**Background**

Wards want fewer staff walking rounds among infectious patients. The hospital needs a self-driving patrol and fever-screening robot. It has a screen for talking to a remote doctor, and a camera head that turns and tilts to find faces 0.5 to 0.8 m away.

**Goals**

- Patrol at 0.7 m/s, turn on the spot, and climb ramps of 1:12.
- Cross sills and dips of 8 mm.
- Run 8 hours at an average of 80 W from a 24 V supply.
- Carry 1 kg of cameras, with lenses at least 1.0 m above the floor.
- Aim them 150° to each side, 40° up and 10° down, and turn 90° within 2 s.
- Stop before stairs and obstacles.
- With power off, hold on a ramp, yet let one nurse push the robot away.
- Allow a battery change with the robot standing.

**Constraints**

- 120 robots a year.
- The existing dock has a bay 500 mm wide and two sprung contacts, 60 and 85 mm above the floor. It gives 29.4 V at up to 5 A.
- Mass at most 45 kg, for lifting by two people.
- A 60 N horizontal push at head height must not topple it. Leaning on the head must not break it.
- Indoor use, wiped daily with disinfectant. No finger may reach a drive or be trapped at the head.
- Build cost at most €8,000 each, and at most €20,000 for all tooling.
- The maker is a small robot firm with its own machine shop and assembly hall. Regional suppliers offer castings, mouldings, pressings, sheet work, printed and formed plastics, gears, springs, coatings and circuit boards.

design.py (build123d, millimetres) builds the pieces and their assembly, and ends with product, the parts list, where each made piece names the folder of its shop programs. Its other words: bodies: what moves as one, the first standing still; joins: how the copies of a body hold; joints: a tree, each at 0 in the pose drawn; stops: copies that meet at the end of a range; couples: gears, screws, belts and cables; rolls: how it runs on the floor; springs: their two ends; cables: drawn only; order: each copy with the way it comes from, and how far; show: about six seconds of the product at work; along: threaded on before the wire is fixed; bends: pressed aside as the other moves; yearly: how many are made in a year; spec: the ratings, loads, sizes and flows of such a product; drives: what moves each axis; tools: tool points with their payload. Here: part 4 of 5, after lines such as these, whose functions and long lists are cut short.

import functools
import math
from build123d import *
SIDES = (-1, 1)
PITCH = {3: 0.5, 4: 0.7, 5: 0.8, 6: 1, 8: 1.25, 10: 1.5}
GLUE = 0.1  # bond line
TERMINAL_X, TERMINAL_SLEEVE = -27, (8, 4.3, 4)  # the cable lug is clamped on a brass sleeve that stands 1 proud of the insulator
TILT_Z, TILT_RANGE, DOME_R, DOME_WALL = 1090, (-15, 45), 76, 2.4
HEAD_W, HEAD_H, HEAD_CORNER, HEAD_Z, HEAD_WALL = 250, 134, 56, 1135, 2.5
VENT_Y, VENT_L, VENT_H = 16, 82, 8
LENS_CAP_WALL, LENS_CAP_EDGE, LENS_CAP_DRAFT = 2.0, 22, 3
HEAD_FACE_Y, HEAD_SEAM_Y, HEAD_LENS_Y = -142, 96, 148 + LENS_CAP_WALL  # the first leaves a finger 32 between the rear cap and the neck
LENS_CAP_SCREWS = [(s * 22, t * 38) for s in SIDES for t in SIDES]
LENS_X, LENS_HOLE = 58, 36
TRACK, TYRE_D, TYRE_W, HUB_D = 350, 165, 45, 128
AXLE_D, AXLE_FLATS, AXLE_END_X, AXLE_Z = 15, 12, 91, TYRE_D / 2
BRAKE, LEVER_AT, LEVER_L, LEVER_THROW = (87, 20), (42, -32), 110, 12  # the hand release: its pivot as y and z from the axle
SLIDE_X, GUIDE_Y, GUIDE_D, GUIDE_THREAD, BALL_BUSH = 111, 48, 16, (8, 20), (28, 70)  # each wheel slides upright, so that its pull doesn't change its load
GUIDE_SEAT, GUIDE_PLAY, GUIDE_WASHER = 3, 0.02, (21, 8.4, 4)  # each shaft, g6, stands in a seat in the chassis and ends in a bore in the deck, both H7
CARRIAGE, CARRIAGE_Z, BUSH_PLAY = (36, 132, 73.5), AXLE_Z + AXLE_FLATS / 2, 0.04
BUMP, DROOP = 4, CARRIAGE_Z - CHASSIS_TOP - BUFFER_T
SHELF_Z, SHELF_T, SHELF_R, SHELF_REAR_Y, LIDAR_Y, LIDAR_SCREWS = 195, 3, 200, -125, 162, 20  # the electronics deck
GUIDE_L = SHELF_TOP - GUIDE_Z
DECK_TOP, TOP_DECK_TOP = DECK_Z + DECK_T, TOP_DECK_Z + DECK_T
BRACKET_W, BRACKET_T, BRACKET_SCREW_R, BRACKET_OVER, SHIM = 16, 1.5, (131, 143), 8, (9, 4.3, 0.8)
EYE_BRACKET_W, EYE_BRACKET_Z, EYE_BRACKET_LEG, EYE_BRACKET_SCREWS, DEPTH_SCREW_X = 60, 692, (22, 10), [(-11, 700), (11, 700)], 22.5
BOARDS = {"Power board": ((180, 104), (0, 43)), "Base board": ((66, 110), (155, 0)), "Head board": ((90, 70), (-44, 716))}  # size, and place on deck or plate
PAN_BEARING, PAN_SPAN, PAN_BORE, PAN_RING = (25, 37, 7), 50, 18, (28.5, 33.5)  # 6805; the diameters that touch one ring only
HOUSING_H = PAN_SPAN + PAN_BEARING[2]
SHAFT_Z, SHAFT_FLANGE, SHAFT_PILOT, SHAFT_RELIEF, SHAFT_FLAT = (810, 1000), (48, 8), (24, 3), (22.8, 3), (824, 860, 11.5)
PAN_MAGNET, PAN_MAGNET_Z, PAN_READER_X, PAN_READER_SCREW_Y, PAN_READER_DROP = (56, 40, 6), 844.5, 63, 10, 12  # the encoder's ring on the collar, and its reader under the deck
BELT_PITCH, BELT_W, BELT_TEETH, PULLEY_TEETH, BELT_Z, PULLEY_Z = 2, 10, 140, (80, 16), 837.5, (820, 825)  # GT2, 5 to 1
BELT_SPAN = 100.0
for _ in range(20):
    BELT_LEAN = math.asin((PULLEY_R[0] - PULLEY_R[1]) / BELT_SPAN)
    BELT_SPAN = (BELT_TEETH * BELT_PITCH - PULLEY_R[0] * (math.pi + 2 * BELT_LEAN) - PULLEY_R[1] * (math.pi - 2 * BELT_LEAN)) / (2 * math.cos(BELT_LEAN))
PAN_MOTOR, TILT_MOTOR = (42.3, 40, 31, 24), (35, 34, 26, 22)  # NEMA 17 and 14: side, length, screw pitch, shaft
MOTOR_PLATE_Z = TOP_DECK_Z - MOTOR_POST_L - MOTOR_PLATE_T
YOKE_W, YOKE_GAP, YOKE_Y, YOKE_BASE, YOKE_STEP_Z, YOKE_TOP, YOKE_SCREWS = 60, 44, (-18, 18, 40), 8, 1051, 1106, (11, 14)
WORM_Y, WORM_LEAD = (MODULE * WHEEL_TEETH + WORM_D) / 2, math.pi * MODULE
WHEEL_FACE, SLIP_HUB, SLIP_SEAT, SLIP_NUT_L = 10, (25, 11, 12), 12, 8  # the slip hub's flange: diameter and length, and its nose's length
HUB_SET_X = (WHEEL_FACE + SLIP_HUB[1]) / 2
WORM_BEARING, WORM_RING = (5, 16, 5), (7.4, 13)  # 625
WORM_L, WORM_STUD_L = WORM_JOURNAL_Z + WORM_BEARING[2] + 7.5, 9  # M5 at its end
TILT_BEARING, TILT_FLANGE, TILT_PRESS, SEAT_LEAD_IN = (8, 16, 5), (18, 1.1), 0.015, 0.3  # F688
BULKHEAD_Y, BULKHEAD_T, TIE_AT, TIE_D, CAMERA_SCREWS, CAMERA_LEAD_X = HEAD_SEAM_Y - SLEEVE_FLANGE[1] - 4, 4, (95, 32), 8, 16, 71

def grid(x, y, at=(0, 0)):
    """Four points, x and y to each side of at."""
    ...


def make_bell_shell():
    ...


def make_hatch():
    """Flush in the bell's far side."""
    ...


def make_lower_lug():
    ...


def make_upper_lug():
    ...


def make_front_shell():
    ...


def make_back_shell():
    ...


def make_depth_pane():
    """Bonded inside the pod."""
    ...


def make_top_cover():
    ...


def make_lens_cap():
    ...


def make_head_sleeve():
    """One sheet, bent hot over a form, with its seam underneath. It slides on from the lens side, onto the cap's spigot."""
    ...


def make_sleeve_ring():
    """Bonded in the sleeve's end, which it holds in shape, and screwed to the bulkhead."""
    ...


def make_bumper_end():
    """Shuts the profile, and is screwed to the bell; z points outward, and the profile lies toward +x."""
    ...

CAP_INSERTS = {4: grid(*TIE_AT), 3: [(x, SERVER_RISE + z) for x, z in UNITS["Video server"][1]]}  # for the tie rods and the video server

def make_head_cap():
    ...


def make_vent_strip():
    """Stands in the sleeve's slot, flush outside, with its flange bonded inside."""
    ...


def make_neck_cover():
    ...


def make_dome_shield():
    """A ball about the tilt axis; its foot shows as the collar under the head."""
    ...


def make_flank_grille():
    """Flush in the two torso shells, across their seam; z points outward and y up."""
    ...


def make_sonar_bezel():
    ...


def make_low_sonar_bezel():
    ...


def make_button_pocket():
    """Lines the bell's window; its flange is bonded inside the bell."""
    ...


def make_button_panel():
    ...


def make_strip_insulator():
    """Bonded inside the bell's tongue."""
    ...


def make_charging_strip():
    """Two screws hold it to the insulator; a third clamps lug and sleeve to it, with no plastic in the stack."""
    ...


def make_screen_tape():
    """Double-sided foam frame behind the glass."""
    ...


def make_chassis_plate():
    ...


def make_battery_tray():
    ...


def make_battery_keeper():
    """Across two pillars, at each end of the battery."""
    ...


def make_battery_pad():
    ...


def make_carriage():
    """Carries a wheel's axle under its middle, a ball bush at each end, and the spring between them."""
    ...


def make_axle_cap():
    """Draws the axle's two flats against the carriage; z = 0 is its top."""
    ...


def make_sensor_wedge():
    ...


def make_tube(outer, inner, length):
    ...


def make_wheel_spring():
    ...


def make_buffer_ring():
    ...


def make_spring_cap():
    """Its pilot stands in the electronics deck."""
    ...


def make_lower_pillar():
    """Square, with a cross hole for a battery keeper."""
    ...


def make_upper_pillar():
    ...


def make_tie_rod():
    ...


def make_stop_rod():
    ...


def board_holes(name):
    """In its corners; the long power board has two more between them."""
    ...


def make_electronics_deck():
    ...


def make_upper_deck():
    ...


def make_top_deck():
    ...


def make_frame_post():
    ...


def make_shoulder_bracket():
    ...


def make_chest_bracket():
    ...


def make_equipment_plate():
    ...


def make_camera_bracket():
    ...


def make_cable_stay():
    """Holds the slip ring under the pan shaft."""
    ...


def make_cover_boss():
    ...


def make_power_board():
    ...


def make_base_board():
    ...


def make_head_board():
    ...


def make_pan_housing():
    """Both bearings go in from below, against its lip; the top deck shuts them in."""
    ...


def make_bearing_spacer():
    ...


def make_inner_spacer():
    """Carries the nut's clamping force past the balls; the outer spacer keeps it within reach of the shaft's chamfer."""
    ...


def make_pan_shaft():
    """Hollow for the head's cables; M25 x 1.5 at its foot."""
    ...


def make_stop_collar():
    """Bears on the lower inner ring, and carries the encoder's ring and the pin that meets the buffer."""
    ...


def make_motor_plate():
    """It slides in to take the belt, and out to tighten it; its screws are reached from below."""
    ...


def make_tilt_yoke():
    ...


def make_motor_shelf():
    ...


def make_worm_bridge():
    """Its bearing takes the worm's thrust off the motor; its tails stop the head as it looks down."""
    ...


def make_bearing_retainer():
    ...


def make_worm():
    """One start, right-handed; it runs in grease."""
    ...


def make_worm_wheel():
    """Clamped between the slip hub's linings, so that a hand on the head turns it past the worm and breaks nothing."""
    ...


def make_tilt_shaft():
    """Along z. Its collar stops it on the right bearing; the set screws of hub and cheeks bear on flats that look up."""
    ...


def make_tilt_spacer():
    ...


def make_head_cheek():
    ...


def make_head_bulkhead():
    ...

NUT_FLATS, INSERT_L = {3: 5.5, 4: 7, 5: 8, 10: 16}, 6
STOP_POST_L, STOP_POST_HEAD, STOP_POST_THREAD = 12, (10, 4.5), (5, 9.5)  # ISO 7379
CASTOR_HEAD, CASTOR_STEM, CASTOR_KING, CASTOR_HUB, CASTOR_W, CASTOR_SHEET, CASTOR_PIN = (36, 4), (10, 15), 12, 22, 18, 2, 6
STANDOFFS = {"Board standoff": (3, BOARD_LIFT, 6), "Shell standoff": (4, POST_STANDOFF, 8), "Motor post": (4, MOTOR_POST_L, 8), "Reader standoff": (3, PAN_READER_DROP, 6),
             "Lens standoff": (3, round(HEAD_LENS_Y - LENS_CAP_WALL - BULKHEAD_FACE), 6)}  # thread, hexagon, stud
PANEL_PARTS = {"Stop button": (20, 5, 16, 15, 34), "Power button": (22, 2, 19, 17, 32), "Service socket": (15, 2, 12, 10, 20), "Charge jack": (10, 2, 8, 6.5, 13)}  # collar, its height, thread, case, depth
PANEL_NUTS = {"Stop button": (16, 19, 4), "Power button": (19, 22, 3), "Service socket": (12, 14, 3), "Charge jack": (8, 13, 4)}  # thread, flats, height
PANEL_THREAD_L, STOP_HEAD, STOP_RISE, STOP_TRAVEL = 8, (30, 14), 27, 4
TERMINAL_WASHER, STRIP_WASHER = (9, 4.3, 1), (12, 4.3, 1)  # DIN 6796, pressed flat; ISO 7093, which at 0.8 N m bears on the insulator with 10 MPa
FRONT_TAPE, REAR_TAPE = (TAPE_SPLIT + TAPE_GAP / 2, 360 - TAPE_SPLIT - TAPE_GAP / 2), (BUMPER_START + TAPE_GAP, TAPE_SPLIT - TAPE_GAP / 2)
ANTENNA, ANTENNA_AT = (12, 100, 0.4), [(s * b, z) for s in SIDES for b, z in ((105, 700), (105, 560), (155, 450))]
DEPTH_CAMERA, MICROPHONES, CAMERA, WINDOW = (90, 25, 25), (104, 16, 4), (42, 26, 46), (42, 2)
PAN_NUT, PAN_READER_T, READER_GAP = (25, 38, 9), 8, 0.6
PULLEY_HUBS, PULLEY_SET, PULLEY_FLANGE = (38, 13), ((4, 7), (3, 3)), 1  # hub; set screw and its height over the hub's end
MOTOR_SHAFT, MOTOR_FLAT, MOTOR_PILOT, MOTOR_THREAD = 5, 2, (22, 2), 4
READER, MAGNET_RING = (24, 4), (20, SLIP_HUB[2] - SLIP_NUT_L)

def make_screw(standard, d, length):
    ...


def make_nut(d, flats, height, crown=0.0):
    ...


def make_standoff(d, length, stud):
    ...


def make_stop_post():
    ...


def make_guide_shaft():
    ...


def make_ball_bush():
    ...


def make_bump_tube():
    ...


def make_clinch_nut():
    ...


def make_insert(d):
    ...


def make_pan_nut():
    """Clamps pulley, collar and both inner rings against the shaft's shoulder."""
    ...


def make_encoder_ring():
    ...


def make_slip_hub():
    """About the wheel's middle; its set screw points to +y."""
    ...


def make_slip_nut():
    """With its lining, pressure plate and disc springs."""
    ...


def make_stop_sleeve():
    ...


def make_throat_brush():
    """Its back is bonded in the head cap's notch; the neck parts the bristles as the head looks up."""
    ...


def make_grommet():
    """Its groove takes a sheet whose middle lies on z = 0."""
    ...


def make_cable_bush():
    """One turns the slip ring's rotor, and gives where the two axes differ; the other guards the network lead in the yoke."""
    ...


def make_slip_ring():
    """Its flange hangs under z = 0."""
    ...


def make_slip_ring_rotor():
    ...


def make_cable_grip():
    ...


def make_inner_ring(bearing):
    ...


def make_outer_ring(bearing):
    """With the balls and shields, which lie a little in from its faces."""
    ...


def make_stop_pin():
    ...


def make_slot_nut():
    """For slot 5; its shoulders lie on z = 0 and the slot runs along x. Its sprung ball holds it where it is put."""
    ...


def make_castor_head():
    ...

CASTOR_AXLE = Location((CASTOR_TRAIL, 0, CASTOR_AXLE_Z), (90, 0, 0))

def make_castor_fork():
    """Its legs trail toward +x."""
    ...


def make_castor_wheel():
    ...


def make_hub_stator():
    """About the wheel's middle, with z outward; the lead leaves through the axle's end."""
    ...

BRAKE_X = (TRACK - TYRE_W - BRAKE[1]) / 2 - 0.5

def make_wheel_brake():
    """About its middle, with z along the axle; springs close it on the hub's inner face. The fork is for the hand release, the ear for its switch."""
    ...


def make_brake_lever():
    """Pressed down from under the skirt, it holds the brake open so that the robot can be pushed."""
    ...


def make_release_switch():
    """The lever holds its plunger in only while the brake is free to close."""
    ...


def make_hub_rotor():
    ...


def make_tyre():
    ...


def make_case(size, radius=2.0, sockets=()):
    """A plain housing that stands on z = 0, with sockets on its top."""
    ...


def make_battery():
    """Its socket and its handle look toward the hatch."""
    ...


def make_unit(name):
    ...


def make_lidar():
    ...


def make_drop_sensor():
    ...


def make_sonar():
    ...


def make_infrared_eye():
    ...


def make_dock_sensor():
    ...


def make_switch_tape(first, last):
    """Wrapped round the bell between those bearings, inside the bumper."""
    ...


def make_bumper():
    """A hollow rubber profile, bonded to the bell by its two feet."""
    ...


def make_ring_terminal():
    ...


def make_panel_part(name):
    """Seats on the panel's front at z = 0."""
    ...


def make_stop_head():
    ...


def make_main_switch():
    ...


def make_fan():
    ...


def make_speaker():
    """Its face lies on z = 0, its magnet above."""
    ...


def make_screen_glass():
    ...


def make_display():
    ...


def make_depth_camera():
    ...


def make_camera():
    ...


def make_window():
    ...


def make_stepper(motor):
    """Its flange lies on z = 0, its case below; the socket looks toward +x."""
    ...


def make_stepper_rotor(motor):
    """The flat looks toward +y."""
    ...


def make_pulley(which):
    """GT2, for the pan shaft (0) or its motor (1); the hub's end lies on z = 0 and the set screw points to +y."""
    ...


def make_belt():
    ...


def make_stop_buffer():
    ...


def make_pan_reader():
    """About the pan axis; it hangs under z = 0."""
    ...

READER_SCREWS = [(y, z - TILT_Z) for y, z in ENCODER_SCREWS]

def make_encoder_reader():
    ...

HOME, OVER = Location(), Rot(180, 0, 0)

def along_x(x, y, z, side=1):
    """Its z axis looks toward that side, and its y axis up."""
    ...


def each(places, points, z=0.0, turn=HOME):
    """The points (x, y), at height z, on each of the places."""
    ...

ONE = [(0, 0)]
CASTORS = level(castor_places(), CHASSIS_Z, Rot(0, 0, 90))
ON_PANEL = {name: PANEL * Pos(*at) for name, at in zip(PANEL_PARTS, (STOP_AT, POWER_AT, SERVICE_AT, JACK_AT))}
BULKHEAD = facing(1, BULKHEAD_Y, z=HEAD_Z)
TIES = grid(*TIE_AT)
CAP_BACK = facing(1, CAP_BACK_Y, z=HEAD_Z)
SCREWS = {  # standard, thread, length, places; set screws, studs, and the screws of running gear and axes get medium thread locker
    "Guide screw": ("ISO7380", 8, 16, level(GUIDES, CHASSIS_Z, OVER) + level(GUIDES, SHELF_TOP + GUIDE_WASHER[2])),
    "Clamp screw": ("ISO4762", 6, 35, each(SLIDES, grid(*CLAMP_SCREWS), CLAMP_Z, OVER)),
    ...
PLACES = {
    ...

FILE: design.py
    **{name: each([BULKHEAD], [(s * LENS_X, 0)], HEAD_LENS_Y - LENS_CAP_WALL - GLUE - WINDOW[1] - BULKHEAD_Y) for s, name in zip(SIDES, ("Germanium window", "Glass window"))},
    "Lens standoff": each([BULKHEAD], LENS_CAP_SCREWS, BULKHEAD_T), "Tie rod": each([CAP_BACK], TIES), "Cap insert": each([CAP_BACK], TIES),
    "Vent strip": [along_x(s * HEAD_W / 2, VENT_Y, HEAD_Z, s) for s in SIDES], "Server insert": each([CAP_BACK], CAP_INSERTS[3])}

if __name__ == "__main__":
    assembly = Compound(children=[
        HOME * make_chassis_plate(),  # Chassis plate-1
        *[at * piece for piece in [make_castor_head()] for at in PLACES["Castor head"]],  # Castor head
        *[at * piece for piece in [make_castor_fork()] for at in PLACES["Castor fork"]],  # Castor fork
        *[at * piece for piece in [make_castor_wheel()] for at in PLACES["Castor wheel"]],  # Castor wheel
        *[at * piece for piece in [make_nut(10, NUT_FLATS[10], 8.4)] for at in PLACES["Castor nut"]],  # Castor nut
        *[at * piece for piece in [make_guide_shaft()] for at in PLACES["Guide shaft"]],  # Guide shaft
        *[at * piece for piece in [make_tube(*GUIDE_WASHER)] for at in PLACES["Guide washer"]],  # Guide washer
        *[at * piece for piece in [make_screw(*SCREWS["Guide screw"][:3])] for at in PLACES["Guide screw"]],  # Guide screw
        *[at * piece for piece in [make_carriage()] for at in PLACES["Carriage"]],  # Carriage
        *[at * piece for piece in [make_ball_bush()] for at in PLACES["Ball bush"]],  # Ball bush
        *[at * piece for piece in [make_hub_stator()] for at in PLACES["Hub stator"]],  # Hub stator
        *[at * piece for piece in [make_hub_rotor()] for at in PLACES["Hub rotor"]],  # Hub rotor
        *[at * piece for piece in [make_tyre()] for at in PLACES["Tyre"]],  # Tyre
        *[at * piece for piece in [make_wheel_brake()] for at in PLACES["Wheel brake"]],  # Wheel brake
        *[at * piece for piece in [make_brake_lever()] for at in PLACES["Brake lever"]],  # Brake lever
        *[at * piece for piece in [make_release_switch()] for at in PLACES["Release switch"]],  # Release switch
        *[at * piece for piece in [make_axle_cap()] for at in PLACES["Axle cap"]],  # Axle cap
        *[at * piece for piece in [make_screw(*SCREWS["Clamp screw"][:3])] for at in PLACES["Clamp screw"]],  # Clamp screw
        *[at * piece for piece in [make_wheel_spring()] for at in PLACES["Wheel spring"]],  # Wheel spring
        *[at * piece for piece in [make_spring_cap()] for at in PLACES["Spring cap"]],  # Spring cap
        *[at * piece for piece in [make_buffer_ring()] for at in PLACES["Buffer ring"]],  # Buffer ring
        *[at * piece for piece in [make_bump_tube()] for at in PLACES["Bump tube"]],  # Bump tube
        *[at * piece for piece in [make_sensor_wedge()] for at in PLACES["Sensor wedge"]],  # Sensor wedge
        *[at * piece for piece in [make_screw(*SCREWS["Wedge screw"][:3])] for at in PLACES["Wedge screw"]],  # Wedge screw
        *[at * piece for piece in [make_drop_sensor()] for at in PLACES["Drop sensor"]],  # Drop sensor
        *[at * piece for piece in [make_screw(*SCREWS["Drop sensor screw"][:3])] for at in PLACES["Drop sensor screw"]],  # Drop sensor screw
        *[at * piece for piece in [make_battery()] for at in PLACES["Battery"]],  # Battery
        HOME * make_battery_tray(),  # Battery tray-1
        *[at * piece for piece in [make_battery_keeper()] for at in PLACES["Battery keeper"]],  # Battery keeper
        *[at * piece for piece in [make_battery_pad()] for at in PLACES["Battery pad"]],  # Battery pad
        *[at * piece for piece in [make_screw(*SCREWS["Keeper screw"][:3])] for at in PLACES["Keeper screw"]],  # Keeper screw
        *[at * piece for piece in [make_screw(*SCREWS["Tray screw"][:3])] for at in PLACES["Tray screw"]],  # Tray screw
        *[at * piece for piece in [make_lower_pillar()] for at in PLACES["Lower pillar"]],  # Lower pillar
        *[at * piece for piece in [make_upper_pillar()] for at in PLACES["Upper pillar"]],  # Upper pillar
        *[at * piece for piece in [make_screw(*SCREWS["Pillar screw"][:3])] for at in PLACES["Pillar screw"]],  # Pillar screw
        *[at * piece for piece in [make_screw(*SCREWS["Pillar stud"][:3])] for at in PLACES["Pillar stud"]],  # Pillar stud
        *[at * piece for piece in [make_electronics_deck()] for at in PLACES["Electronics deck"]],  # Electronics deck
        *[at * piece for piece in [make_lidar()] for at in PLACES["Lidar"]],  # Lidar
        *[at * piece for piece in [make_screw(*SCREWS["Lidar screw"][:3])] for at in PLACES["Lidar screw"]],  # Lidar screw
        *[at * piece for piece in [make_unit("Wheel driver")] for at in PLACES["Wheel driver"]],  # Wheel driver
        *[at * piece for piece in [make_screw(*SCREWS["Driver screw"][:3])] for at in PLACES["Driver screw"]],  # Driver screw
        *[at * piece for piece in [make_power_board()] for at in PLACES["Power board"]],  # Power board
        *[at * piece for piece in [make_base_board()] for at in PLACES["Base board"]],  # Base board
        *[at * piece for piece in [make_head_board()] for at in PLACES["Head board"]],  # Head board
        *[at * piece for piece in [make_standoff(*STANDOFFS["Board standoff"])] for at in PLACES["Board standoff"]],  # Board standoff
        *[at * piece for piece in [make_screw(*SCREWS["Board screw"][:3])] for at in PLACES["Board screw"]],  # Board screw
        *[at * piece for piece in [make_upper_deck()] for at in PLACES["Upper deck"]],  # Upper deck
        *[at * piece for piece in [make_shoulder_bracket()] for at in PLACES["Shoulder bracket"]],  # Shoulder bracket
        *[at * piece for piece in [make_chest_bracket()] for at in PLACES["Chest bracket"]],  # Chest bracket
        *[at * piece for piece in [make_clinch_nut()] for at in PLACES["Clinch nut"]],  # Clinch nut
        *[at * piece for piece in [make_tube(*SHIM)] for at in PLACES["Shim"]],  # Shim
        *[at * piece for piece in [make_screw(*SCREWS["Bracket screw"][:3])] for at in PLACES["Bracket screw"]],  # Bracket screw
        *[at * piece for piece in [make_frame_post()] for at in PLACES["Frame post"]],  # Frame post
        *[at * piece for piece in [make_screw(*SCREWS["Post screw"][:3])] for at in PLACES["Post screw"]],  # Post screw
        *[at * piece for piece in [make_slot_nut()] for at in PLACES["Slot nut"]],  # Slot nut
        *[at * piece for piece in [make_standoff(*STANDOFFS["Shell standoff"])] for at in PLACES["Shell standoff"]],  # Shell standoff
        HOME * make_bell_shell(),  # Bell shell-1
        *[at * piece for piece in [make_screw(*SCREWS["Bell screw"][:3])] for at in PLACES["Bell screw"]],  # Bell screw
        HOME * make_hatch(),  # Hatch-1
        *[at * piece for piece in [make_lower_lug()] for at in PLACES["Lower lug"]],  # Lower lug
        *[at * piece for piece in [make_upper_lug()] for at in PLACES["Upper lug"]],  # Upper lug
        *[at * piece for piece in [make_insert(4)] for at in PLACES["Lug insert"]],  # Lug insert
        *[at * piece for piece in [make_screw(*SCREWS["Hatch screw"][:3])] for at in PLACES["Hatch screw"]],  # Hatch screw
        HOME * make_switch_tape(*FRONT_TAPE),  # Switch tape-1
        *[at * piece for piece in [make_switch_tape(*REAR_TAPE)] for at in PLACES["Rear switch tape"]],  # Rear switch tape
        HOME * make_bumper(),  # Bumper-1
        *[at * piece for piece in [make_bumper_end()] for at in PLACES["Bumper end"]],  # Bumper end
        *[at * piece for piece in [make_screw(*SCREWS["Bumper screw"][:3])] for at in PLACES["Bumper screw"]],  # Bumper screw
        *[at * piece for piece in [make_nut(3, NUT_FLATS[3], 2.4)] for at in PLACES["Bumper nut"]],  # Bumper nut
        *[at * piece for piece in [make_sonar_bezel()] for at in PLACES["Sonar bezel"]],  # Sonar bezel
        *[at * piece for piece in [make_low_sonar_bezel()] for at in PLACES["Low sonar bezel"]],  # Low sonar bezel
        *[at * piece for piece in [make_sonar()] for at in PLACES["Sonar"]],  # Sonar
        *[at * piece for piece in [make_infrared_eye()] for at in PLACES["Infrared eye"]],  # Infrared eye
        *[at * piece for piece in [make_dock_sensor()] for at in PLACES["Dock sensor"]],  # Dock sensor
        HOME * make_button_pocket(),  # Button pocket-1
        *[at * piece for piece in [make_button_panel()] for at in PLACES["Button panel"]],  # Button panel
        *[at * piece for piece in [make_screw(*SCREWS["Panel screw"][:3])] for at in PLACES["Panel screw"]],  # Panel screw
        *[at * piece for piece in [make_panel_part("Stop button")] for at in PLACES["Stop button"]],  # Stop button
        *[at * piece for piece in [make_stop_head()] for at in PLACES["Stop head"]],  # Stop head
        *[at * piece for piece in [make_nut(*PANEL_NUTS["Stop button"])] for at in PLACES["Stop button nut"]],  # Stop button nut
        *[at * piece for piece in [make_panel_part("Power button")] for at in PLACES["Power button"]],  # Power button
        *[at * piece for piece in [make_nut(*PANEL_NUTS["Power button"])] for at in PLACES["Power button nut"]],  # Power button nut
        *[at * piece for piece in [make_panel_part("Service socket")] for at in PLACES["Service socket"]],  # Service socket
        *[at * piece for piece in [make_nut(*PANEL_NUTS["Service socket"])] for at in PLACES["Service socket nut"]],  # Service socket nut
        *[at * piece for piece in [make_panel_part("Charge jack")] for at in PLACES["Charge jack"]],  # Charge jack
        *[at * piece for piece in [make_nut(*PANEL_NUTS["Charge jack"])] for at in PLACES["Charge jack nut"]],  # Charge jack nut
        *[at * piece for piece in [make_main_switch()] for at in PLACES["Main switch"]],  # Main switch
        HOME * make_strip_insulator(),  # Strip insulator-1
        *[at * piece for piece in [make_charging_strip()] for at in PLACES["Charging strip"]],  # Charging strip
        *[at * piece for piece in [make_tube(*STRIP_WASHER)] for at in PLACES["Strip washer"]],  # Strip washer
        *[at * piece for piece in [make_screw(*SCREWS["Strip screw"][:3])] for at in PLACES["Strip screw"]],  # Strip screw
        *[at * piece for piece in [make_tube(*TERMINAL_SLEEVE)] for at in PLACES["Terminal sleeve"]],  # Terminal sleeve
        *[at * piece for piece in [make_ring_terminal()] for at in PLACES["Ring terminal"]],  # Ring terminal
        *[at * piece for piece in [make_tube(*TERMINAL_WASHER)] for at in PLACES["Terminal washer"]],  # Terminal washer
        *[at * piece for piece in [make_screw(*SCREWS["Terminal screw"][:3])] for at in PLACES["Terminal screw"]],  # Terminal screw
        HOME * make_equipment_plate(),  # Equipment plate-1
        *[at * piece for piece in [make_screw(*SCREWS["Plate screw"][:3])] for at in PLACES["Plate screw"]],  # Plate screw
        *[at * piece for piece in [make_grommet()] for at in PLACES["Grommet"]],  # Grommet
        HOME * make_cable_stay(),  # Cable stay-1
        *[at * piece for piece in [make_screw(*SCREWS["Stay screw"][:3])] for at in PLACES["Stay screw"]],  # Stay screw
        *[at * piece for piece in [make_cable_grip()] for at in PLACES["Cable grip"]],  # Cable grip

        *[at * piece for piece in [make_slip_ring()] for at in PLACES["Slip ring"]],  # Slip ring
        *[at * piece for piece in [make_slip_ring_rotor()] for at in PLACES["Slip ring rotor"]],  # Slip ring rotor
        *[at * piece for piece in [make_screw(*SCREWS["Slip ring screw"][:3])] for at in PLACES["Slip ring screw"]],  # Slip ring screw
        *[at * piece for piece in [make_unit("Computer")] for at in PLACES["Computer"]],  # Computer
        *[at * piece for piece in [make_unit("Network switch")] for at in PLACES["Network switch"]],  # Network switch
        *[at * piece for piece in [make_unit("Amplifier")] for at in PLACES["Amplifier"]],  # Amplifier
        *[at * piece for piece in [make_unit("Router")] for at in PLACES["Router"]],  # Router
        *[at * piece for piece in [make_unit("Converter")] for at in PLACES["Converter"]],  # Converter
        *[at * piece for piece in [make_screw(*SCREWS["Unit screw"][:3])] for at in PLACES["Unit screw"]],  # Unit screw
        HOME * make_camera_bracket(),  # Camera bracket-1
        *[at * piece for piece in [make_depth_camera()] for at in PLACES["Depth camera"]],  # Depth camera
        *[at * piece for piece in [make_screw(*SCREWS["Camera bracket screw"][:3])] for at in PLACES["Camera bracket screw"]],  # Camera bracket screw
        HOME * make_back_shell(),  # Back shell-1
        *[at * piece for piece in [make_depth_pane()] for at in PLACES["Depth pane"]],  # Depth pane
        HOME * make_front_shell(),  # Front shell-1
        *[at * piece for piece in [make_screw(*SCREWS["Shell screw"][:3])] for at in PLACES["Shell screw"]],  # Shell screw
        *[at * piece for piece in [make_flank_grille()] for at in PLACES["Flank grille"]],  # Flank grille
        *[at * piece for piece in [make_fan()] for at in PLACES["Fan"]],  # Fan
        *[at * piece for piece in [make_screw(*SCREWS["Fan screw"][:3])] for at in PLACES["Fan screw"]],  # Fan screw
        *[at * piece for piece in [make_speaker()] for at in PLACES["Speaker"]],  # Speaker
        *[at * piece for piece in [make_screw(*SCREWS["Speaker screw"][:3])] for at in PLACES["Speaker screw"]],  # Speaker screw
        *[at * piece for piece in [make_case(ANTENNA)] for at in PLACES["Antenna"]],  # Antenna
        *[at * piece for piece in [make_screen_tape()] for at in PLACES["Screen tape"]],  # Screen tape
        *[at * piece for piece in [make_screen_glass()] for at in PLACES["Screen glass"]],  # Screen glass
        *[at * piece for piece in [make_display()] for at in PLACES["Display"]],  # Display
        *[at * piece for piece in [make_top_deck()] for at in PLACES["Top deck"]],  # Top deck
        HOME * make_top_cover(),  # Top cover-1
        *[at * piece for piece in [make_cover_boss()] for at in PLACES["Cover boss"]],  # Cover boss
        *[at * piece for piece in [make_screw(*SCREWS["Cover screw"][:3])] for at in PLACES["Cover screw"]],  # Cover screw
        *[at * piece for piece in [make_case(MICROPHONES)] for at in PLACES["Microphone array"]],  # Microphone array
        *[at * piece for piece in [make_pan_housing()] for at in PLACES["Pan housing"]],  # Pan housing
        *[at * piece for piece in [make_screw(*SCREWS["Housing screw"][:3])] for at in PLACES["Housing screw"]],  # Housing screw
        *[at * piece for piece in [make_outer_ring(PAN_BEARING)] for at in PLACES["Pan bearing outer ring"]],  # Pan bearing outer ring
        *[at * piece for piece in [make_inner_ring(PAN_BEARING)] for at in PLACES["Pan bearing inner ring"]],  # Pan bearing inner ring
        *[at * piece for piece in [make_bearing_spacer()] for at in PLACES["Bearing spacer"]],  # Bearing spacer
        *[at * piece for piece in [make_inner_spacer()] for at in PLACES["Inner spacer"]],  # Inner spacer
        HOME * make_neck_cover(),  # Neck cover-1
        *[at * piece for piece in [make_screw(*SCREWS["Neck screw"][:3])] for at in PLACES["Neck screw"]],  # Neck screw
        HOME * make_pan_shaft(),  # Pan shaft-1
        *[at * piece for piece in [make_cable_bush()] for at in PLACES["Cable bush"]],  # Cable bush
        HOME * make_stop_collar(),  # Stop collar-1
        *[at * piece for piece in [make_screw(*SCREWS["Collar set screw"][:3])] for at in PLACES["Collar set screw"]],  # Collar set screw
        *[at * piece for piece in [make_stop_pin()] for at in PLACES["Stop pin"]],  # Stop pin
        *[at * piece for piece in [make_stop_post()] for at in PLACES["Stop post"]],  # Stop post
        *[at * piece for piece in [make_stop_buffer()] for at in PLACES["Stop buffer"]],  # Stop buffer
        *[at * piece for piece in [make_nut(5, NUT_FLATS[5], 4.7)] for at in PLACES["Stop post nut"]],  # Stop post nut
        *[at * piece for piece in [make_tube(*PAN_MAGNET)] for at in PLACES["Pan encoder ring"]],  # Pan encoder ring
        *[at * piece for piece in [make_pan_reader()] for at in PLACES["Pan encoder reader"]],  # Pan encoder reader
        *[at * piece for piece in [make_standoff(*STANDOFFS["Reader standoff"])] for at in PLACES["Reader standoff"]],  # Reader standoff
        *[at * piece for piece in [make_screw(*SCREWS["Reader screw"][:3])] for at in PLACES["Reader screw"]],  # Reader screw
        *[at * piece for piece in [make_pulley(0)] for at in PLACES["Pan pulley"]],  # Pan pulley
        *[at * piece for piece in [make_screw(*SCREWS["Pulley set screw"][:3])] for at in PLACES["Pulley set screw"]],  # Pulley set screw
        *[at * piece for piece in [make_pan_nut()] for at in PLACES["Pan nut"]],  # Pan nut
        *[at * piece for piece in [make_belt()] for at in PLACES["Pan belt"]],  # Pan belt
        *[at * piece for piece in [make_pulley(1)] for at in PLACES["Pan pinion"]],  # Pan pinion
        *[at * piece for piece in [make_screw(*SCREWS["Pinion set screw"][:3])] for at in PLACES["Pinion set screw"]],  # Pinion set screw
        *[at * piece for piece in [make_stepper(PAN_MOTOR)] for at in PLACES["Pan motor"]],  # Pan motor
        *[at * piece for piece in [make_stepper_rotor(PAN_MOTOR)] for at in PLACES["Pan rotor"]],  # Pan rotor
        *[at * piece for piece in [make_screw(*SCREWS["Pan motor screw"][:3])] for at in PLACES["Pan motor screw"]],  # Pan motor screw
        *[at * piece for piece in [make_motor_plate()] for at in PLACES["Motor plate"]],  # Motor plate
        *[at * piece for piece in [make_standoff(*STANDOFFS["Motor post"])] for at in PLACES["Motor post"]],  # Motor post
        *[at * piece for piece in [make_screw(*SCREWS["Motor plate screw"][:3])] for at in PLACES["Motor plate screw"]],  # Motor plate screw
        HOME * make_tilt_yoke(),  # Tilt yoke-1
        *[at * piece for piece in [make_screw(*SCREWS["Yoke screw"][:3])] for at in PLACES["Yoke screw"]],  # Yoke screw
        *[at * piece for piece in [make_motor_shelf()] for at in PLACES["Motor shelf"]],  # Motor shelf
        *[at * piece for piece in [make_screw(*SCREWS["Shelf screw"][:3])] for at in PLACES["Shelf screw"]],  # Shelf screw
        *[at * piece for piece in [make_stepper(TILT_MOTOR)] for at in PLACES["Tilt motor"]],  # Tilt motor
        *[at * piece for piece in [make_stepper_rotor(TILT_MOTOR)] for at in PLACES["Tilt rotor"]],  # Tilt rotor
        *[at * piece for piece in [make_screw(*SCREWS["Tilt motor screw"][:3])] for at in PLACES["Tilt motor screw"]],  # Tilt motor screw
        *[at * piece for piece in [make_worm()] for at in PLACES["Worm"]],  # Worm
        *[at * piece for piece in [make_screw(*SCREWS["Worm set screw"][:3])] for at in PLACES["Worm set screw"]],  # Worm set screw
        *[at * piece for piece in [make_worm_bridge()] for at in PLACES["Worm bridge"]],  # Worm bridge
        *[at * piece for piece in [make_screw(*SCREWS["Bridge screw"][:3])] for at in PLACES["Bridge screw"]],  # Bridge screw
        *[at * piece for piece in [make_outer_ring(WORM_BEARING)] for at in PLACES["Worm bearing outer ring"]],  # Worm bearing outer ring
        *[at * piece for piece in [make_inner_ring(WORM_BEARING)] for at in PLACES["Worm bearing inner ring"]],  # Worm bearing inner ring
        *[at * piece for piece in [make_nut(5, NUT_FLATS[5], 6.2, 1.5)] for at in PLACES["Worm nut"]],  # Worm nut
        *[at * piece for piece in [make_bearing_retainer()] for at in PLACES["Bearing retainer"]],  # Bearing retainer
        *[at * piece for piece in [make_screw(*SCREWS["Retainer screw"][:3])] for at in PLACES["Retainer screw"]],  # Retainer screw
        *[at * piece for piece in [make_outer_ring(TILT_BEARING)] for at in PLACES["Tilt bearing outer ring"]],  # Tilt bearing outer ring
        *[at * piece for piece in [make_inner_ring(TILT_BEARING)] for at in PLACES["Tilt bearing inner ring"]],  # Tilt bearing inner ring
        *[at * piece for piece in [make_tilt_shaft()] for at in PLACES["Tilt shaft"]],  # Tilt shaft
        *[at * piece for piece in [make_worm_wheel()] for at in PLACES["Worm wheel"]],  # Worm wheel
        *[at * piece for piece in [make_tilt_spacer()] for at in PLACES["Tilt spacer"]],  # Tilt spacer
        *[at * piece for piece in [make_slip_hub()] for at in PLACES["Slip hub"]],  # Slip hub
        *[at * piece for piece in [make_slip_nut()] for at in PLACES["Slip nut"]],  # Slip nut
        *[at * piece for piece in [make_screw(*SCREWS["Tilt set screw"][:3])] for at in PLACES["Tilt set screw"]],  # Tilt set screw
        *[at * piece for piece in [make_encoder_reader()] for at in PLACES["Encoder reader"]],  # Encoder reader
        *[at * piece for piece in [make_encoder_ring()] for at in PLACES["Encoder ring"]],  # Encoder ring
        *[at * piece for piece in [make_screw(*SCREWS["Encoder screw"][:3])] for at in PLACES["Encoder screw"]],  # Encoder screw
        HOME * make_dome_shield(),  # Dome shield-1
        *[at * piece for piece in [make_screw(*SCREWS["Dome screw"][:3])] for at in PLACES["Dome screw"]],  # Dome screw
        *[at * piece for piece in [make_head_cheek()] for at in PLACES["Head cheek"]],  # Head cheek
        *[at * piece for piece in [make_stop_rod()] for at in PLACES["Stop rod"]],  # Stop rod
        *[at * piece for piece in [make_stop_sleeve()] for at in PLACES["Stop sleeve"]],  # Stop sleeve
        *[at * piece for piece in [make_screw(*SCREWS["Stop rod screw"][:3])] for at in PLACES["Stop rod screw"]],  # Stop rod screw
        *[at * piece for piece in [make_head_bulkhead()] for at in PLACES["Head bulkhead"]],  # Head bulkhead
        *[at * piece for piece in [make_screw(*SCREWS["Bulkhead screw"][:3])] for at in PLACES["Bulkhead screw"]],  # Bulkhead screw
        *[at * piece for piece in [make_camera()] for at in PLACES["Colour camera"]],  # Colour camera
        *[at * piece for piece in [make_camera()] for at in PLACES["Thermal camera"]],  # Thermal camera
        *[at * piece for piece in [make_screw(*SCREWS["Camera screw"][:3])] for at in PLACES["Camera screw"]],  # Camera screw
        *[at * piece for piece in [make_standoff(*STANDOFFS["Lens standoff"])] for at in PLACES["Lens standoff"]],  # Lens standoff
        HOME * make_lens_cap(),  # Lens cap-1
        *[at * piece for piece in [make_screw(*SCREWS["Lens cap screw"][:3])] for at in PLACES["Lens cap screw"]],  # Lens cap screw
        *[at * piece for piece in [make_window()] for at in PLACES["Glass window"]],  # Glass window
        *[at * piece for piece in [make_window()] for at in PLACES["Germanium window"]],  # Germanium window
        HOME * make_head_sleeve(),  # Head sleeve-1
        HOME * make_sleeve_ring(),  # Sleeve ring-1
        *[at * piece for piece in [make_screw(*SCREWS["Sleeve screw"][:3])] for at in PLACES["Sleeve screw"]],  # Sleeve screw
        HOME * make_throat_brush(),  # Throat brush-1
        HOME * make_head_cap(),  # Head cap-1
        *[at * piece for piece in [make_insert(4)] for at in PLACES["Cap insert"]],  # Cap insert
        *[at * piece for piece in [make_insert(3)] for at in PLACES["Server insert"]],  # Server insert
        *[at * piece for piece in [make_screw(*SCREWS["Tie stud"][:3])] for at in PLACES["Tie stud"]],  # Tie stud
        *[at * piece for piece in [make_tie_rod()] for at in PLACES["Tie rod"]],  # Tie rod
        *[at * piece for piece in [make_vent_strip()] for at in PLACES["Vent strip"]],  # Vent strip
        *[at * piece for piece in [make_unit("Video server")] for at in PLACES["Video server"]],  # Video server
        *[at * piece for piece in [make_screw(*SCREWS["Server screw"][:3])] for at in PLACES["Server screw"]],  # Server screw
    ])


# ======== The product

def copies(*names):
    """All copies of the pieces named; a name with a number is that one copy."""
    return [copy for name in names for copy in ([name] if name[-1].isdigit() else some(name, *range(1, len(PLACES.get(name, [HOME])) + 1)))]


def some(name, *numbers):
    return [f"{name}-{k}" for k in numbers]


def place_of(copy):
    name, number = copy.rsplit("-", 1)
    return Plane(PLACES.get(name, [HOME])[int(number) - 1])


def numbers(vector):
    return [round(v, 5) + 0.0 for v in vector]


UP, DOWN, NEAR, FAR, LEFT, RIGHT = [0, 0, 1], [0, 0, -1], [0, -1, 0], [0, 1, 0], [-1, 0, 0], [1, 0, 0]


def put(way, travel, *names):
    return [{"put": copies(*names) if names[0][0] != "@" else list(names), "from": way, "travel": travel}]


def start(*names):
    return [{"put": copies(*names)}]


def axially(travel, *names):
    """Each copy comes against its own z axis (along it, if travel is negative); those that point one way go in together."""
    ways = {}
    for copy in copies(*names):
        ways.setdefault(tuple(numbers(place_of(copy).z_dir * math.copysign(1, travel))), []).append(copy)
    return [{"put": together, "from": list(way), "travel": abs(travel)} for way, together in ways.items()]


def screw_in(*names):
    return [step for name in names for step in axially(SCREWS[name.split("-")[0]][2] + 6, name)]


def group(name, way, travel, *steps):
    """Built on the bench, and then put in as one."""
    return [{"group": name, "steps": [step for part in steps for step in part]}, *put(way, travel, "@" + name)]


def made(material, finish):
    return {"material": material, "finish": finish}


def bought(name, material, finish, grams, threads=()):
    return {"bought": name, "material": material, "finish": finish, "grams": grams, **({"threads": list(threads)} if threads else {})}


def thread(d, start, end, male=False, pitch=None):
    return {"male": male, "d": d, "pitch": pitch or PITCH[d], "from": list(start), "to": list(end)}


def tapped(d, points, start, end):
    return [thread(d, (x, y, start), (x, y, end)) for x, y in points]


def standoff(d, length, stud):
    return bought(f"brass hexagon spacer M{d} x {length} with stud {stud} long", "brass", "brass", round(0.007 * NUT_FLATS[d] ** 2 * length, 1),
                  [thread(d, (0, 0, 0), (0, 0, -stud), True), thread(d, (0, 0, length), (0, 0, length - 2 * d))])


def panel_part(name, title, finish, grams):
    """The part and its nut."""
    d, flats, high = PANEL_NUTS[name]
    return {name: bought(title, "PA6", finish, grams, [thread(d, (0, 0, 0), (0, 0, -PANEL_THREAD_L), True, 1)]),
            name + " nut": bought(f"panel nut M{d} x 1", "brass", "nickel", round(0.007 * (flats**2 - 0.9 * d**2) * high, 1), [thread(d, (0, 0, 0), (0, 0, high), pitch=1)])}


def stepper(name, motor, title, grams):
    return {name + " motor": bought(title, "laminated steel", "black paint", grams - 45, tapped(3, grid(motor[2] / 2, motor[2] / 2), 0, -MOTOR_THREAD)),
            name + " rotor": bought(title, "stainless steel 303", "ground steel", 45)}


def pulley(which, grams):
    d, z = PULLEY_SET[which]
    bore = (PAN_BEARING[0], MOTOR_SHAFT)[which]
    return bought(f"timing pulley GT2, {PULLEY_TEETH[which]} teeth, {BELT_W} mm belt, bore {bore}", "aluminium 6061", "aluminium", grams,
                  [thread(d, (0, bore / 2, z), (0, PULLEY_HUBS[which] / 2, z))])


WHITE, ALUMINIUM, SHEET_ALUMINIUM, STEEL, BAR_STEEL = "#f1efe8 paint", "aluminium 6061-T6", "aluminium 5052-H32", "mild steel S235", "free-cutting steel 11SMnPb30"
MADE = {
    **dict.fromkeys(("Bell shell", "Hatch", "Front shell", "Back shell", "Top cover", "Head sleeve", "Head cap", "Lens cap"), made("ABS", WHITE)),
    **dict.fromkeys(("Dome shield", "Button pocket"), made("PA12", WHITE)),
    **dict.fromkeys(("Vent strip", "Strip insulator", "Sensor wedge", "Lower lug", "Upper lug", "Bumper end", "Sleeve ring"), made("PA12", "black plastic")),
    **dict.fromkeys(("Sonar bezel", "Low sonar bezel"), made("PA12", "#b4b2ac paint")),
    **dict.fromkeys(("Carriage", "Axle cap", "Spring cap", "Pan housing", "Bearing spacer", "Inner spacer", "Stop collar",
                     "Tilt yoke", "Worm bridge", "Tilt spacer", "Head cheek", "Tie rod"), made(ALUMINIUM, "aluminium")),
    **dict.fromkeys(("Electronics deck", "Upper deck", "Top deck", "Motor plate", "Motor shelf", "Head bulkhead"), made(SHEET_ALUMINIUM, "aluminium")),
    **dict.fromkeys(("Battery tray", "Battery keeper", "Shoulder bracket", "Chest bracket", "Equipment plate", "Cable stay", "Camera bracket", "Bearing retainer"), made(STEEL, "zinc steel")),
    **dict.fromkeys(("Lower pillar", "Upper pillar", "Stop rod"), made(BAR_STEEL, "zinc steel")),
    "Pan shaft": {**made(ALUMINIUM, "aluminium"), "threads": [thread(PAN_NUT[0], (0, 0, SHAFT_Z[0]), (0, 0, PULLEY_Z[0]), True, 1.5)]},
    **dict.fromkeys(BOARDS, made("FR4", "green plastic")),
    "Chassis plate": made(STEEL, "black paint"), "Frame post": made("aluminium 6063-T6", "aluminium"), "Neck cover": made("aluminium 1050-H14", "black paint"),
    "Flank grille": made("PA12", "#34302c paint"), "Depth pane": made("acrylic", "clear"), "Button panel": made(SHEET_ALUMINIUM, "black paint"),
    "Buffer ring": made("rubber NBR", "black rubber"), "Battery pad": made("foam", "dark grey plastic"),
    "Screen tape": made("foam", "black plastic"), "Charging strip": made("brass C360", "nickel"), "Cover boss": made("ABS", "white plastic"),
    "Wheel spring": made("spring steel", "zinc steel"),
    "Tilt shaft": made("alloy steel 42CrMo4", "blackened steel"), "Worm wheel": made("phosphor bronze", "bronze"),
    "Worm": {**made("steel C45", "steel"), "threads": [thread(WORM_BEARING[0], (0, 0, WORM_L), (0, 0, WORM_L - WORM_STUD_L), True)]}}

CASTOR = "swivel castor, stem or bolt hole 50 x 18, M10 x 15, 40 kg"
HUB_MOTOR = "brushless hub motor 24 V 150 W, tyre 165 x 45, Hall sensors, 4096-count encoder, sealed bearings, spring-applied brake 3 N m with latching hand release and release switch"
CAPSULE = "capsule slip ring 22 x 35 with flange, Ethernet with PoE and ten circuits of 2 A"
STOP_BUTTON = "latching stop mushroom for a 16 mm hole, head 30, twist to release, two NC contacts 3 A"
SCREEN = "touch display 9 inch with bonded cover glass, USB-C, 5 W"
ENCODER, PAN_ENCODER = (f"absolute magnetic ring encoder 14 bit, bore {bore}, 3.3 V" for bore in (SLIP_SEAT, PAN_MAGNET[1]))
BOUGHT = {
    **{name: {"bought": f"{standard} {'M' * (standard != 'TAPPING')}{d}x{length}"} for name, (standard, d, length, _) in SCREWS.items()},
    **{name: standoff(*sizes) for name, sizes in STANDOFFS.items()},
    **{f"{name} bearing {part} ring": {"bought": f"BEARING {number}"} for name, number in (("Pan", 6805), ("Worm", 625)) for part in ("inner", "outer")},
    **{f"Tilt bearing {part} ring": bought("flanged ball bearing F688-2Z, 8 x 16 x 5", "bearing steel", "ground steel", grams) for part, grams in (("inner", 1.3), ("outer", 3.2))},
    "Castor nut": {"bought": "ISO4032 M10"}, "Bumper nut": {"bought": "ISO4032 M3"}, "Lug insert": {"bought": "INSERT M4x6"}, "Worm nut": {"bought": "ISO7040 M5"}, "Clinch nut": {"bought": "CLINCH M4"},
    "Shim": {"bought": "NYLON M4"}, "Cap insert": {"bought": "INSERT M4x6"}, "Server insert": {"bought": "INSERT M3x6"}, "Stop post nut": {"bought": "ISO4032 M5"},
    "Stop post": bought("socket shoulder bolt ISO 7379, shoulder 6 x 12, thread M5", "alloy steel", "blackened steel", 6.3,
                        [thread(STOP_POST_THREAD[0], (0, 0, -STOP_POST_L), (0, 0, -STOP_POST_L - STOP_POST_THREAD[1]), True)]),
    "Guide shaft": bought(f"hardened linear shaft 16 g6 x {GUIDE_L}, 60 HRC, both ends tapped M8", "hardened shaft steel", "ground steel", 183,
                          tapped(GUIDE_THREAD[0], ONE, 0, GUIDE_THREAD[1]) + tapped(GUIDE_THREAD[0], ONE, GUIDE_L, GUIDE_L - GUIDE_THREAD[1])),
    "Guide washer": bought("heavy washer DIN 7349 M8, 21 x 4, zinc steel", "mild steel", "zinc steel", 9.1),
    "Ball bush": bought("linear ball bush 16 x 28 x 70, long, 1230 N", "bearing steel", "ground steel", 145),
    "Bump tube": bought("polyurethane buffer sleeve 22 x 15.5, 29 long", "TPU", "black rubber", 6.2), "Stop sleeve": bought("polyurethane tube 12 x 7.7, 64 long", "TPU", "black rubber", 4.8),
    "Stop pin": bought("hardened dowel pin 6 m6 x 40, steel, ISO 8734", "hardened steel, 60 HRC", "ground steel", 8.9),
    "Slip hub": bought("friction slip hub 25, bore 8, for a gear 10 wide, set to 6 N m", "steel", "blackened steel", 44,
                       [thread(SLIP_SEAT, (0, 0, -WHEEL_FACE / 2), (0, 0, -WHEEL_FACE / 2 - SLIP_NUT_L), True, 1), thread(5, (0, TILT_BEARING[0] / 2, HUB_SET_X), (0, SLIP_HUB[0] / 2, HUB_SET_X))]),
    "Slip nut": bought("the slip hub's locking nut M12 x 1, with lining and disc springs", "steel", "blackened steel", 17, [thread(SLIP_SEAT, (0, 0, 0), (0, 0, SLIP_NUT_L), pitch=1)]),
    "Throat brush": {**bought("strip brush 150 long, nylon bristles, trimmed to shape", "PA6", "black plastic", 8), "flexible": True},
    "Grommet": bought("open rubber grommet for a 20 hole in 3 mm sheet", "rubber", "black rubber", 1.2), "Cable bush": bought("slit rubber bush for an 18 hole, bore 14", "rubber", "black rubber", 1.2),
    "Cable grip": bought("slit rubber insert for an 18 hole that grips three cables", "rubber", "black rubber", 2.6),
    "Slip ring": bought(CAPSULE, "PBT", "black plastic", 22), "Slip ring rotor": bought(CAPSULE, "PBT", "black plastic", 14),
    "Slot nut": bought("T-slot nut for profile, slot 5, M4, drop-in with ball, steel", "mild steel", "zinc steel", 2.4, tapped(4, ONE, 0.8, -3.7)),
    "Castor head": bought(CASTOR, "zinc steel", "zinc steel", 37, [thread(CASTOR_STEM[0], (0, 0, 0), (0, 0, CASTOR_STEM[1]), True)]),
    "Castor fork": bought(CASTOR, "zinc steel", "zinc steel", 57), "Castor wheel": bought(CASTOR, "rubber", "dark grey rubber", 32),
    "Hub stator": bought(HUB_MOTOR, "steel", "steel", 1500), "Hub rotor": bought(HUB_MOTOR, "aluminium", "black paint", 1300), "Tyre": bought(HUB_MOTOR, "rubber", "black rubber", 420),
    "Wheel brake": bought(HUB_MOTOR, "steel", "black paint", 680), "Brake lever": bought(HUB_MOTOR, "steel", "zinc steel", 45), "Release switch": bought(HUB_MOTOR, "PBT", "black plastic", 3),
    "Battery": bought("lithium battery pack 24 V 30 Ah with protection board, 40 A fuse and thermistor, XT60 socket", "ABS", "blue plastic", 4500),
    "Wheel driver": bought("dual brushless servo driver 24 V, 2 x 15 A peak, two brake outputs, forward and reverse limit inputs, CAN", "aluminium", "black paint", 420),
    "Computer": bought("fanless navigation computer 12 V 22 W with inertial unit and RS-485 port", "aluminium", "dark grey paint", 1250),
    "Router": bought("5G and Wi-Fi router 12 V 5 W", "aluminium", "black paint", 380), "Network switch": bought("Ethernet switch 12 V 2 W with one PoE port", "steel", "blue paint", 190),
    "Amplifier": bought("USB audio amplifier 5 V, 2 x 3 W", "ABS", "black plastic", 40), "Converter": bought("DC converter 24 V to 12 V 10 A, fused outlets", "aluminium", "aluminium", 270),
    "Lidar": bought("360 degree lidar 5 V 2 W, USB", "PC", "black plastic", 190, tapped(3, grid(LIDAR_SCREWS, LIDAR_SCREWS), 0, 7)),
    "Drop sensor": bought("time-of-flight drop sensor 5 V, range 1 m, switching output", "ABS", "black plastic", 6), "Sonar": bought("twin ultrasonic sensor 5 V, RS-485", "ABS", "black plastic", 14),
    "Infrared eye": bought("infrared beacon receiver 5 V, RS-485", "PC", "black plastic", 2), "Dock sensor": bought("infrared docking sensor 5 V, RS-485", "PC", "black plastic", 16),
    **{name: {**bought(f"safety switch tape 24 x 4, {length} long, with end resistor 8k2", "rubber", "black rubber", grams), "flexible": True}
       for name, length, grams in (("Switch tape", 735, 67), ("Rear switch tape", 230, 21))},
    "Bumper": bought("hollow safety edge profile 35 x 8.5, EPDM, cut to 1210", "rubber EPDM", "black rubber", 145),
    **panel_part("Stop button", STOP_BUTTON, "black plastic", 10), "Stop head": bought(STOP_BUTTON, "PA6", "#8c1f1c plastic", 6),
    **panel_part("Power button", "panel push button 19 mm, momentary, 5 A, lit green 5 V", "#2fd074 plastic", 22),
    **panel_part("Service socket", "USB-C panel socket M12 with cap", "white plastic", 6), **panel_part("Charge jack", "DC panel socket 5.5 x 2.1, M8, 5 A", "black plastic", 3),
    "Main switch": {"bought": "SWITCH rocker", "finish": "#6a1a18 plastic"}, "Ring terminal": bought("cable lug for M4 and 2.5 mm2", "copper, tinned", "tin", 0.8),
    "Terminal sleeve": bought("brass spacer 8 x 4.3, 4 long, nickel plated", "brass", "nickel", 1.2),
    "Terminal washer": bought("conical spring washer DIN 6796 M4, 9 x 1", "spring steel", "zinc steel", 0.4),
    "Strip washer": bought("large or penny washer ISO7093 M4, 12 x 1, zinc steel", "mild steel", "zinc steel", 0.77),
    "Fan": bought("fan 40 x 10, 12 V 1 W, ball bearings", "PBT-GF30", "black plastic", 17), "Speaker": bought("loudspeaker 40 x 40 x 18, holes 32, 4 ohm, 3 W", "steel", "black paint", 44),
    "Antenna": {**bought("adhesive flexible antenna 600 to 6000 MHz", "polyimide", "black plastic", 1.5), "flexible": True},
    "Screen glass": bought(SCREEN, "glass", "#050506 plastic", 135), "Display": bought(SCREEN, "glass", "#17181c plastic", 330),
    "Depth camera": bought("stereo depth camera 90 x 25 x 25, USB, 3 W", "aluminium", "dark grey paint", 75, tapped(3, [(s * DEPTH_SCREW_X, 0) for s in SIDES], 0, 5)),
    "Microphone array": bought("linear array of four microphones, USB", "FR4", "black plastic", 12),
    **stepper("Pan", PAN_MOTOR, "hybrid stepper motor NEMA 17 with socket, 40 long, 0.42 N m, 1.5 A", 280), **stepper("Tilt", TILT_MOTOR, "hybrid stepper motor NEMA 14 with socket, 34 long, 0.18 N m, 0.8 A", 170),
    "Pan pulley": pulley(0, 70), "Pan pinion": pulley(1, 4),
    "Pan belt": {**bought(f"timing belt round-tooth 2 mm, {BELT_W} wide, endless, {BELT_TEETH * BELT_PITCH} long, {BELT_TEETH} teeth", "rubber", "black rubber", 3.5), "flexible": True},
    "Pan nut": bought("bearing nut KMK 5 with locking insert, M25 x 1.5, 38 x 9", "steel", "blackened steel", 40, [thread(PAN_NUT[0], (0, 0, 0), (0, 0, PAN_NUT[2]), pitch=1.5)]),
    "Stop buffer": bought("polyurethane tube 10 x 6, 12 long", "TPU", "black rubber", 0.7),
    "Pan encoder reader": bought(PAN_ENCODER, "PBT", "black plastic", 10), "Pan encoder ring": bought(PAN_ENCODER, "ferrite", "black ferrite", 28),
    "Encoder reader": bought(ENCODER, "PBT", "black plastic", 6, tapped(3, READER_SCREWS, 0, READER[1])), "Encoder ring": bought(ENCODER, "ferrite", "black ferrite", 5),
    "Colour camera": bought("colour camera 1920 x 1080, USB, 2 W", "aluminium", "black paint", 130, tapped(3, grid(CAMERA_SCREWS, CAMERA_SCREWS), 0, 6)),
    "Thermal camera": bought("thermal camera 256 x 192 for body temperature, USB, 1.5 W", "aluminium", "black paint", 130, tapped(3, grid(CAMERA_SCREWS, CAMERA_SCREWS), 0, 6)),
    "Glass window": bought("coated glass window 42 x 2", "glass", "clear", 7), "Germanium window": bought("germanium window 42 x 2", "germanium", "dark grey plastic", 15),
    "Video server": bought("two-channel video server, PoE, 3 W", "aluminium", "dark grey paint", 280)}
for name in ("Bell screw", "Hatch screw", "Bumper screw", "Shell screw", "Lens cap screw"):
    BOUGHT[name]["finish"] = "blackened steel"

WHEELS = (("left", 1, -1), ("right", 2, 1))  # as the robot travels: name, copy, side

BODIES = {"frame": ["Chassis plate-1"], "stop head": copies("Stop head"),
          "pan rotor": copies("Pan rotor", "Pan pinion", "Pinion set screw"),
          "neck": copies("Pan shaft", "Cable bush", "Cable grip", "Slip ring rotor", "Pan bearing inner ring", "Inner spacer", "Stop collar", "Collar set screw", "Stop pin", "Pan encoder ring",
                         "Pan pulley", "Pulley set screw", "Pan nut", "Tilt yoke", "Yoke screw",
                         "Motor shelf", "Shelf screw", "Tilt motor", "Tilt motor screw", "Worm bridge", "Bridge screw", "Worm bearing outer ring", "Bearing retainer", "Retainer screw",
                         "Tilt bearing outer ring", "Encoder reader", "Encoder screw", "Dome shield", "Dome screw"),
          "worm": copies("Tilt rotor", "Worm", "Worm set screw", "Worm bearing inner ring", "Worm nut"),
          "head": copies("Tilt shaft", "Tilt bearing inner ring", "Worm wheel", "Tilt spacer", "Slip hub", "Slip nut", "Tilt set screw", "Encoder ring", "Head cheek",
                         "Stop rod", "Stop sleeve", "Stop rod screw", "Head bulkhead", "Bulkhead screw", "Sleeve screw", "Throat brush",
                         "Colour camera", "Thermal camera", "Camera screw", "Lens standoff", "Lens cap", "Lens cap screw", "Glass window", "Germanium window", "Head sleeve", "Sleeve ring", "Head cap",
                         "Cap insert", "Tie stud", "Tie rod", "Vent strip", "Video server", "Server insert", "Server screw")}
JOINTS = [{"name": "pan", "type": "hinge", "on": "frame", "moves": "neck", "at": [0, 0, TOP_DECK_TOP + HOUSING_H / 2], "axis": UP, "range": [-170, 170]},
          {"name": "pan rotor", "type": "hinge", "on": "frame", "moves": "pan rotor", "at": [0, BELT_SPAN, MOTOR_PLATE_Z], "axis": UP},
          {"name": "tilt", "type": "hinge", "on": "neck", "moves": "head", "at": [0, 0, TILT_Z], "axis": RIGHT, "range": list(TILT_RANGE)},
          {"name": "worm", "type": "hinge", "on": "neck", "moves": "worm", "at": [0, WORM_Y, YOKE_STEP_Z], "axis": UP},
          {"name": "stop", "type": "slide", "on": "frame", "moves": "stop head", "at": numbers(ON_PANEL["Stop button"].position), "axis": FAR, "range": [0, STOP_TRAVEL]}]
for side, k, s in WHEELS:
    BODIES[f"{side} carriage"] = (copies(f"Carriage-{k}", f"Axle cap-{k}", f"Hub stator-{k}", f"Wheel brake-{k}", f"Release switch-{k}") + some("Ball bush", 2 * k - 1, 2 * k)
                                  + some("Clamp screw", *range(4 * k - 3, 4 * k + 1)))
    BODIES[f"{side} wheel"], BODIES[f"{side} release"] = [f"Hub rotor-{k}", f"Tyre-{k}"], [f"Brake lever-{k}"]
    JOINTS += [{"name": f"{side} slide", "type": "slide", "on": "frame", "moves": f"{side} carriage", "at": [s * SLIDE_X, 0, CARRIAGE_Z], "axis": UP, "range": [-DROOP, BUMP]},
               {"name": f"{side} wheel", "type": "hinge", "on": f"{side} carriage", "moves": f"{side} wheel", "at": [s * TRACK / 2, 0, AXLE_Z], "axis": LEFT},
               {"name": f"{side} release", "type": "hinge", "on": f"{side} carriage", "moves": f"{side} release", "at": [s * BRAKE_X, LEVER_AT[0], AXLE_Z + LEVER_AT[1]], "axis": LEFT,
                "range": [0, LEVER_THROW], "holds_by": [f"Wheel brake-{k}", f"Brake lever-{k}"]}]
for k, castor in enumerate(CASTORS, 1):
    BODIES[f"fork {k}"], BODIES[f"castor {k}"] = [f"Castor fork-{k}"], [f"Castor wheel-{k}"]
    JOINTS += [{"name": f"swivel {k}", "type": "hinge", "on": "frame", "moves": f"fork {k}", "at": numbers(castor.position), "axis": UP},
               {"name": f"castor {k}", "type": "hinge", "on": f"fork {k}", "moves": f"castor {k}", "at": numbers((castor * CASTOR_AXLE).position), "axis": LEFT}]


def join(how, first, second):
    """Copy by copy, or all of the first to the one second."""
    first, second = copies(*first.split(", ")), copies(*second.split(", "))
    return [[a, second[k * len(second) // len(first)], how] for k, a in enumerate(first)]


# Clinch nuts, pins and rubber bushes are drawn at the size of their seats; the brass inserts are not pressed cold but melted in
JOINS = [*join("press", "Clinch nut", "Shoulder bracket, Chest bracket, Battery tray, Battery tray, Battery tray, Battery tray"), *join("press", "Stop pin", "Stop collar"),
         *join("press", "Cap insert, Server insert", "Head cap"), *join("press", "Lug insert", "Lower lug, Upper lug"), *join("press", "Tilt bearing outer ring", "Tilt yoke"),
         *join("snap", "Main switch", "Button panel"), *join("press", "Cable bush", "Pan shaft, Tilt yoke"), *join("press", "Cable grip", "Pan shaft"), *join("press", "Slip ring rotor", "Cable bush-1"),
         *join("press", "Bump tube", "Guide shaft"), *join("press", "Stop sleeve", "Stop rod"),
         *join("glue", "Ball bush", "Carriage"), *join("glue", "Buffer ring", "Chassis plate"), *join("glue", "Shim", "Chest bracket"), *join("glue", "Battery pad", "Battery keeper"),
         *join("glue", "Button pocket, Strip insulator, Dock sensor, Sonar bezel, Infrared eye, Lower lug, Upper lug, Switch tape, Rear switch tape, Bumper", "Bell shell"),
         *join("glue", "Low sonar bezel", "Bell shell, Bell shell, Hatch"), *join("glue", "Sonar", "Sonar bezel, Low sonar bezel"),
         *join("glue", "Flank grille, Antenna, Depth pane", "Back shell"), *join("glue", "Front shell, Screen glass", "Screen tape"),
         *join("glue", "Cover boss, Microphone array", "Top cover"), *join("glue", "Encoder ring", "Slip hub"), *join("glue", "Pan encoder ring", "Stop collar"),
         *join("glue", "Glass window, Germanium window", "Lens cap"), *join("glue", "Vent strip, Sleeve ring", "Head sleeve"), *join("glue", "Throat brush", "Head cap")]


def carriage(side, k, s):
    return group(f"{side} carriage", UP, 120, start(f"Carriage-{k}"), put(UP, 75, *some("Ball bush", 2 * k - 1, 2 * k)))


def wheel(side, k, s):
    """From below, so that it comes out again with the shells on."""
    return put(DOWN, 110, *[f"{name}-{k}" for name in ("Hub stator", "Hub rotor", "Tyre", "Wheel brake", "Brake lever", "Release switch")])


def drop_sensor(k):
    return group(f"drop sensor {k}", DOWN, 20, start(f"Sensor wedge-{k}"), axially(15, f"Drop sensor-{k}"), screw_in(*some("Drop sensor screw", 2 * k - 1, 2 * k))) + screw_in(*some("Wedge screw", 2 * k - 1, 2 * k))

def keeper(k, way):
    return group(f"keeper {k}", way, 130, start(f"Battery keeper-{k}"), axially(15, f"Battery pad-{k}")) + screw_in(*some("Keeper screw", 2 * k - 1, 2 * k))


def lug(name, k):
    return group(name, numbers(-place_of(name).z_dir), 15, start(name), axially(12, f"Lug insert-{k}"))


def board(name):
    own = [k for k, seat in enumerate((board for board in BOARDS for _ in board_holes(board)), 1) if seat == name]
    return axially(12, *some("Board standoff", *own)) + axially(20, name) + axially(12, *some("Board screw", *own))


def bracket(name, k, way):
    return group(name, way, 30, start(name), axially(8, f"Clinch nut-{k}"))


ORDER = [
    *start("Chassis plate"), *[step for k in range(1, 5) for step in put(DOWN, 20, f"Castor head-{k}", f"Castor fork-{k}", f"Castor wheel-{k}")], *axially(15, "Castor nut"),
    *drop_sensor(1), *drop_sensor(2), *put(UP, 20, "Guide shaft"), *put(UP, 130, "Buffer ring"), *[step for side in WHEELS for step in carriage(*side)],
    *axially(22, *some("Guide screw", 1, 2, 3, 4)),  # they are tightened with the carriages run down, which share out the seats' play
    *[step for side in WHEELS for step in wheel(*side)], *put(DOWN, 30, "Axle cap"), *screw_in("Clamp screw"),
    *put(UP, 35, "Bump tube"), *put(UP, 45, "Wheel spring"), *put(UP, 15, "Spring cap"),
    *put(UP, 20, "Lower pillar"), *axially(22, *some("Pillar screw", 1, 2, 3, 4)), *screw_in("Pillar stud"), *keeper(1, NEAR),
    *group("electronics", UP, 110, start("Electronics deck"), group("tray", DOWN, 15, start("Battery tray"), axially(8, *some("Clinch nut", 7, 8, 9, 10))), screw_in("Tray screw"),
           drop_sensor(3), drop_sensor(4), put(UP, 20, "Grommet-4", "Lidar", "Wheel driver"), screw_in("Lidar screw", "Driver screw"), board("Power board"), board("Base board")),
    *put(UP, 20, "Guide washer"), *axially(22, *some("Guide screw", 5, 6, 7, 8)),
    *put(UP, 20, "Upper pillar"),
    *group("mast", UP, 60, start("Upper deck"), *[bracket(f"Shoulder bracket-{k}", k, DOWN) for k in range(1, 5)], screw_in("Bracket screw"),
           put(UP, 20, "Frame post"), axially(22, *some("Post screw", 1, 2, 3, 4))),
    *axially(22, *some("Pillar screw", 5, 6, 7, 8)), *put(UP, 490, "Slot nut"),
    *group("bell", UP, 830, start("Bell shell"), put(FAR, 40, "Button pocket", "Strip insulator", "Dock sensor"),
           axially(20, "Sonar bezel", *some("Low sonar bezel", 1, 2), "Infrared eye"), axially(-15, *some("Sonar", *range(1, 7))),
           *[lug(name, k) for k, name in enumerate(copies("Lower lug", "Upper lug"), 1)],
           put(NEAR, 20, "Charging strip"), put(FAR, 10, "Strip washer", "Terminal sleeve"), screw_in("Strip screw"),
           put(FAR, 10, "Ring terminal"), put(FAR, 10, "Terminal washer"), screw_in("Terminal screw"),
           group("panel", FAR, 50, start("Button panel"), put(NEAR, 40, "Stop button", "Stop head"), put(NEAR, 40, "Power button", "Service socket", "Charge jack", "Main switch"),
                 put(FAR, 35, *[name + " nut" for name in PANEL_PARTS])),
           screw_in("Panel screw"), [{"put": [name], "in_place": "wound"} for name in copies("Switch tape", "Rear switch tape", "Bumper")],
           axially(15, "Bumper end"), screw_in("Bumper screw"), axially(8, "Bumper nut")),
    *screw_in("Bell screw"),  # the bell's leads are plugged in through the hatch's opening
    *group("equipment", UP, 490, start("Equipment plate"), axially(10, *some("Grommet", 1, 2, 3)), put(NEAR, 20, "Cable stay"), screw_in("Stay screw")),
    *screw_in("Plate screw"),
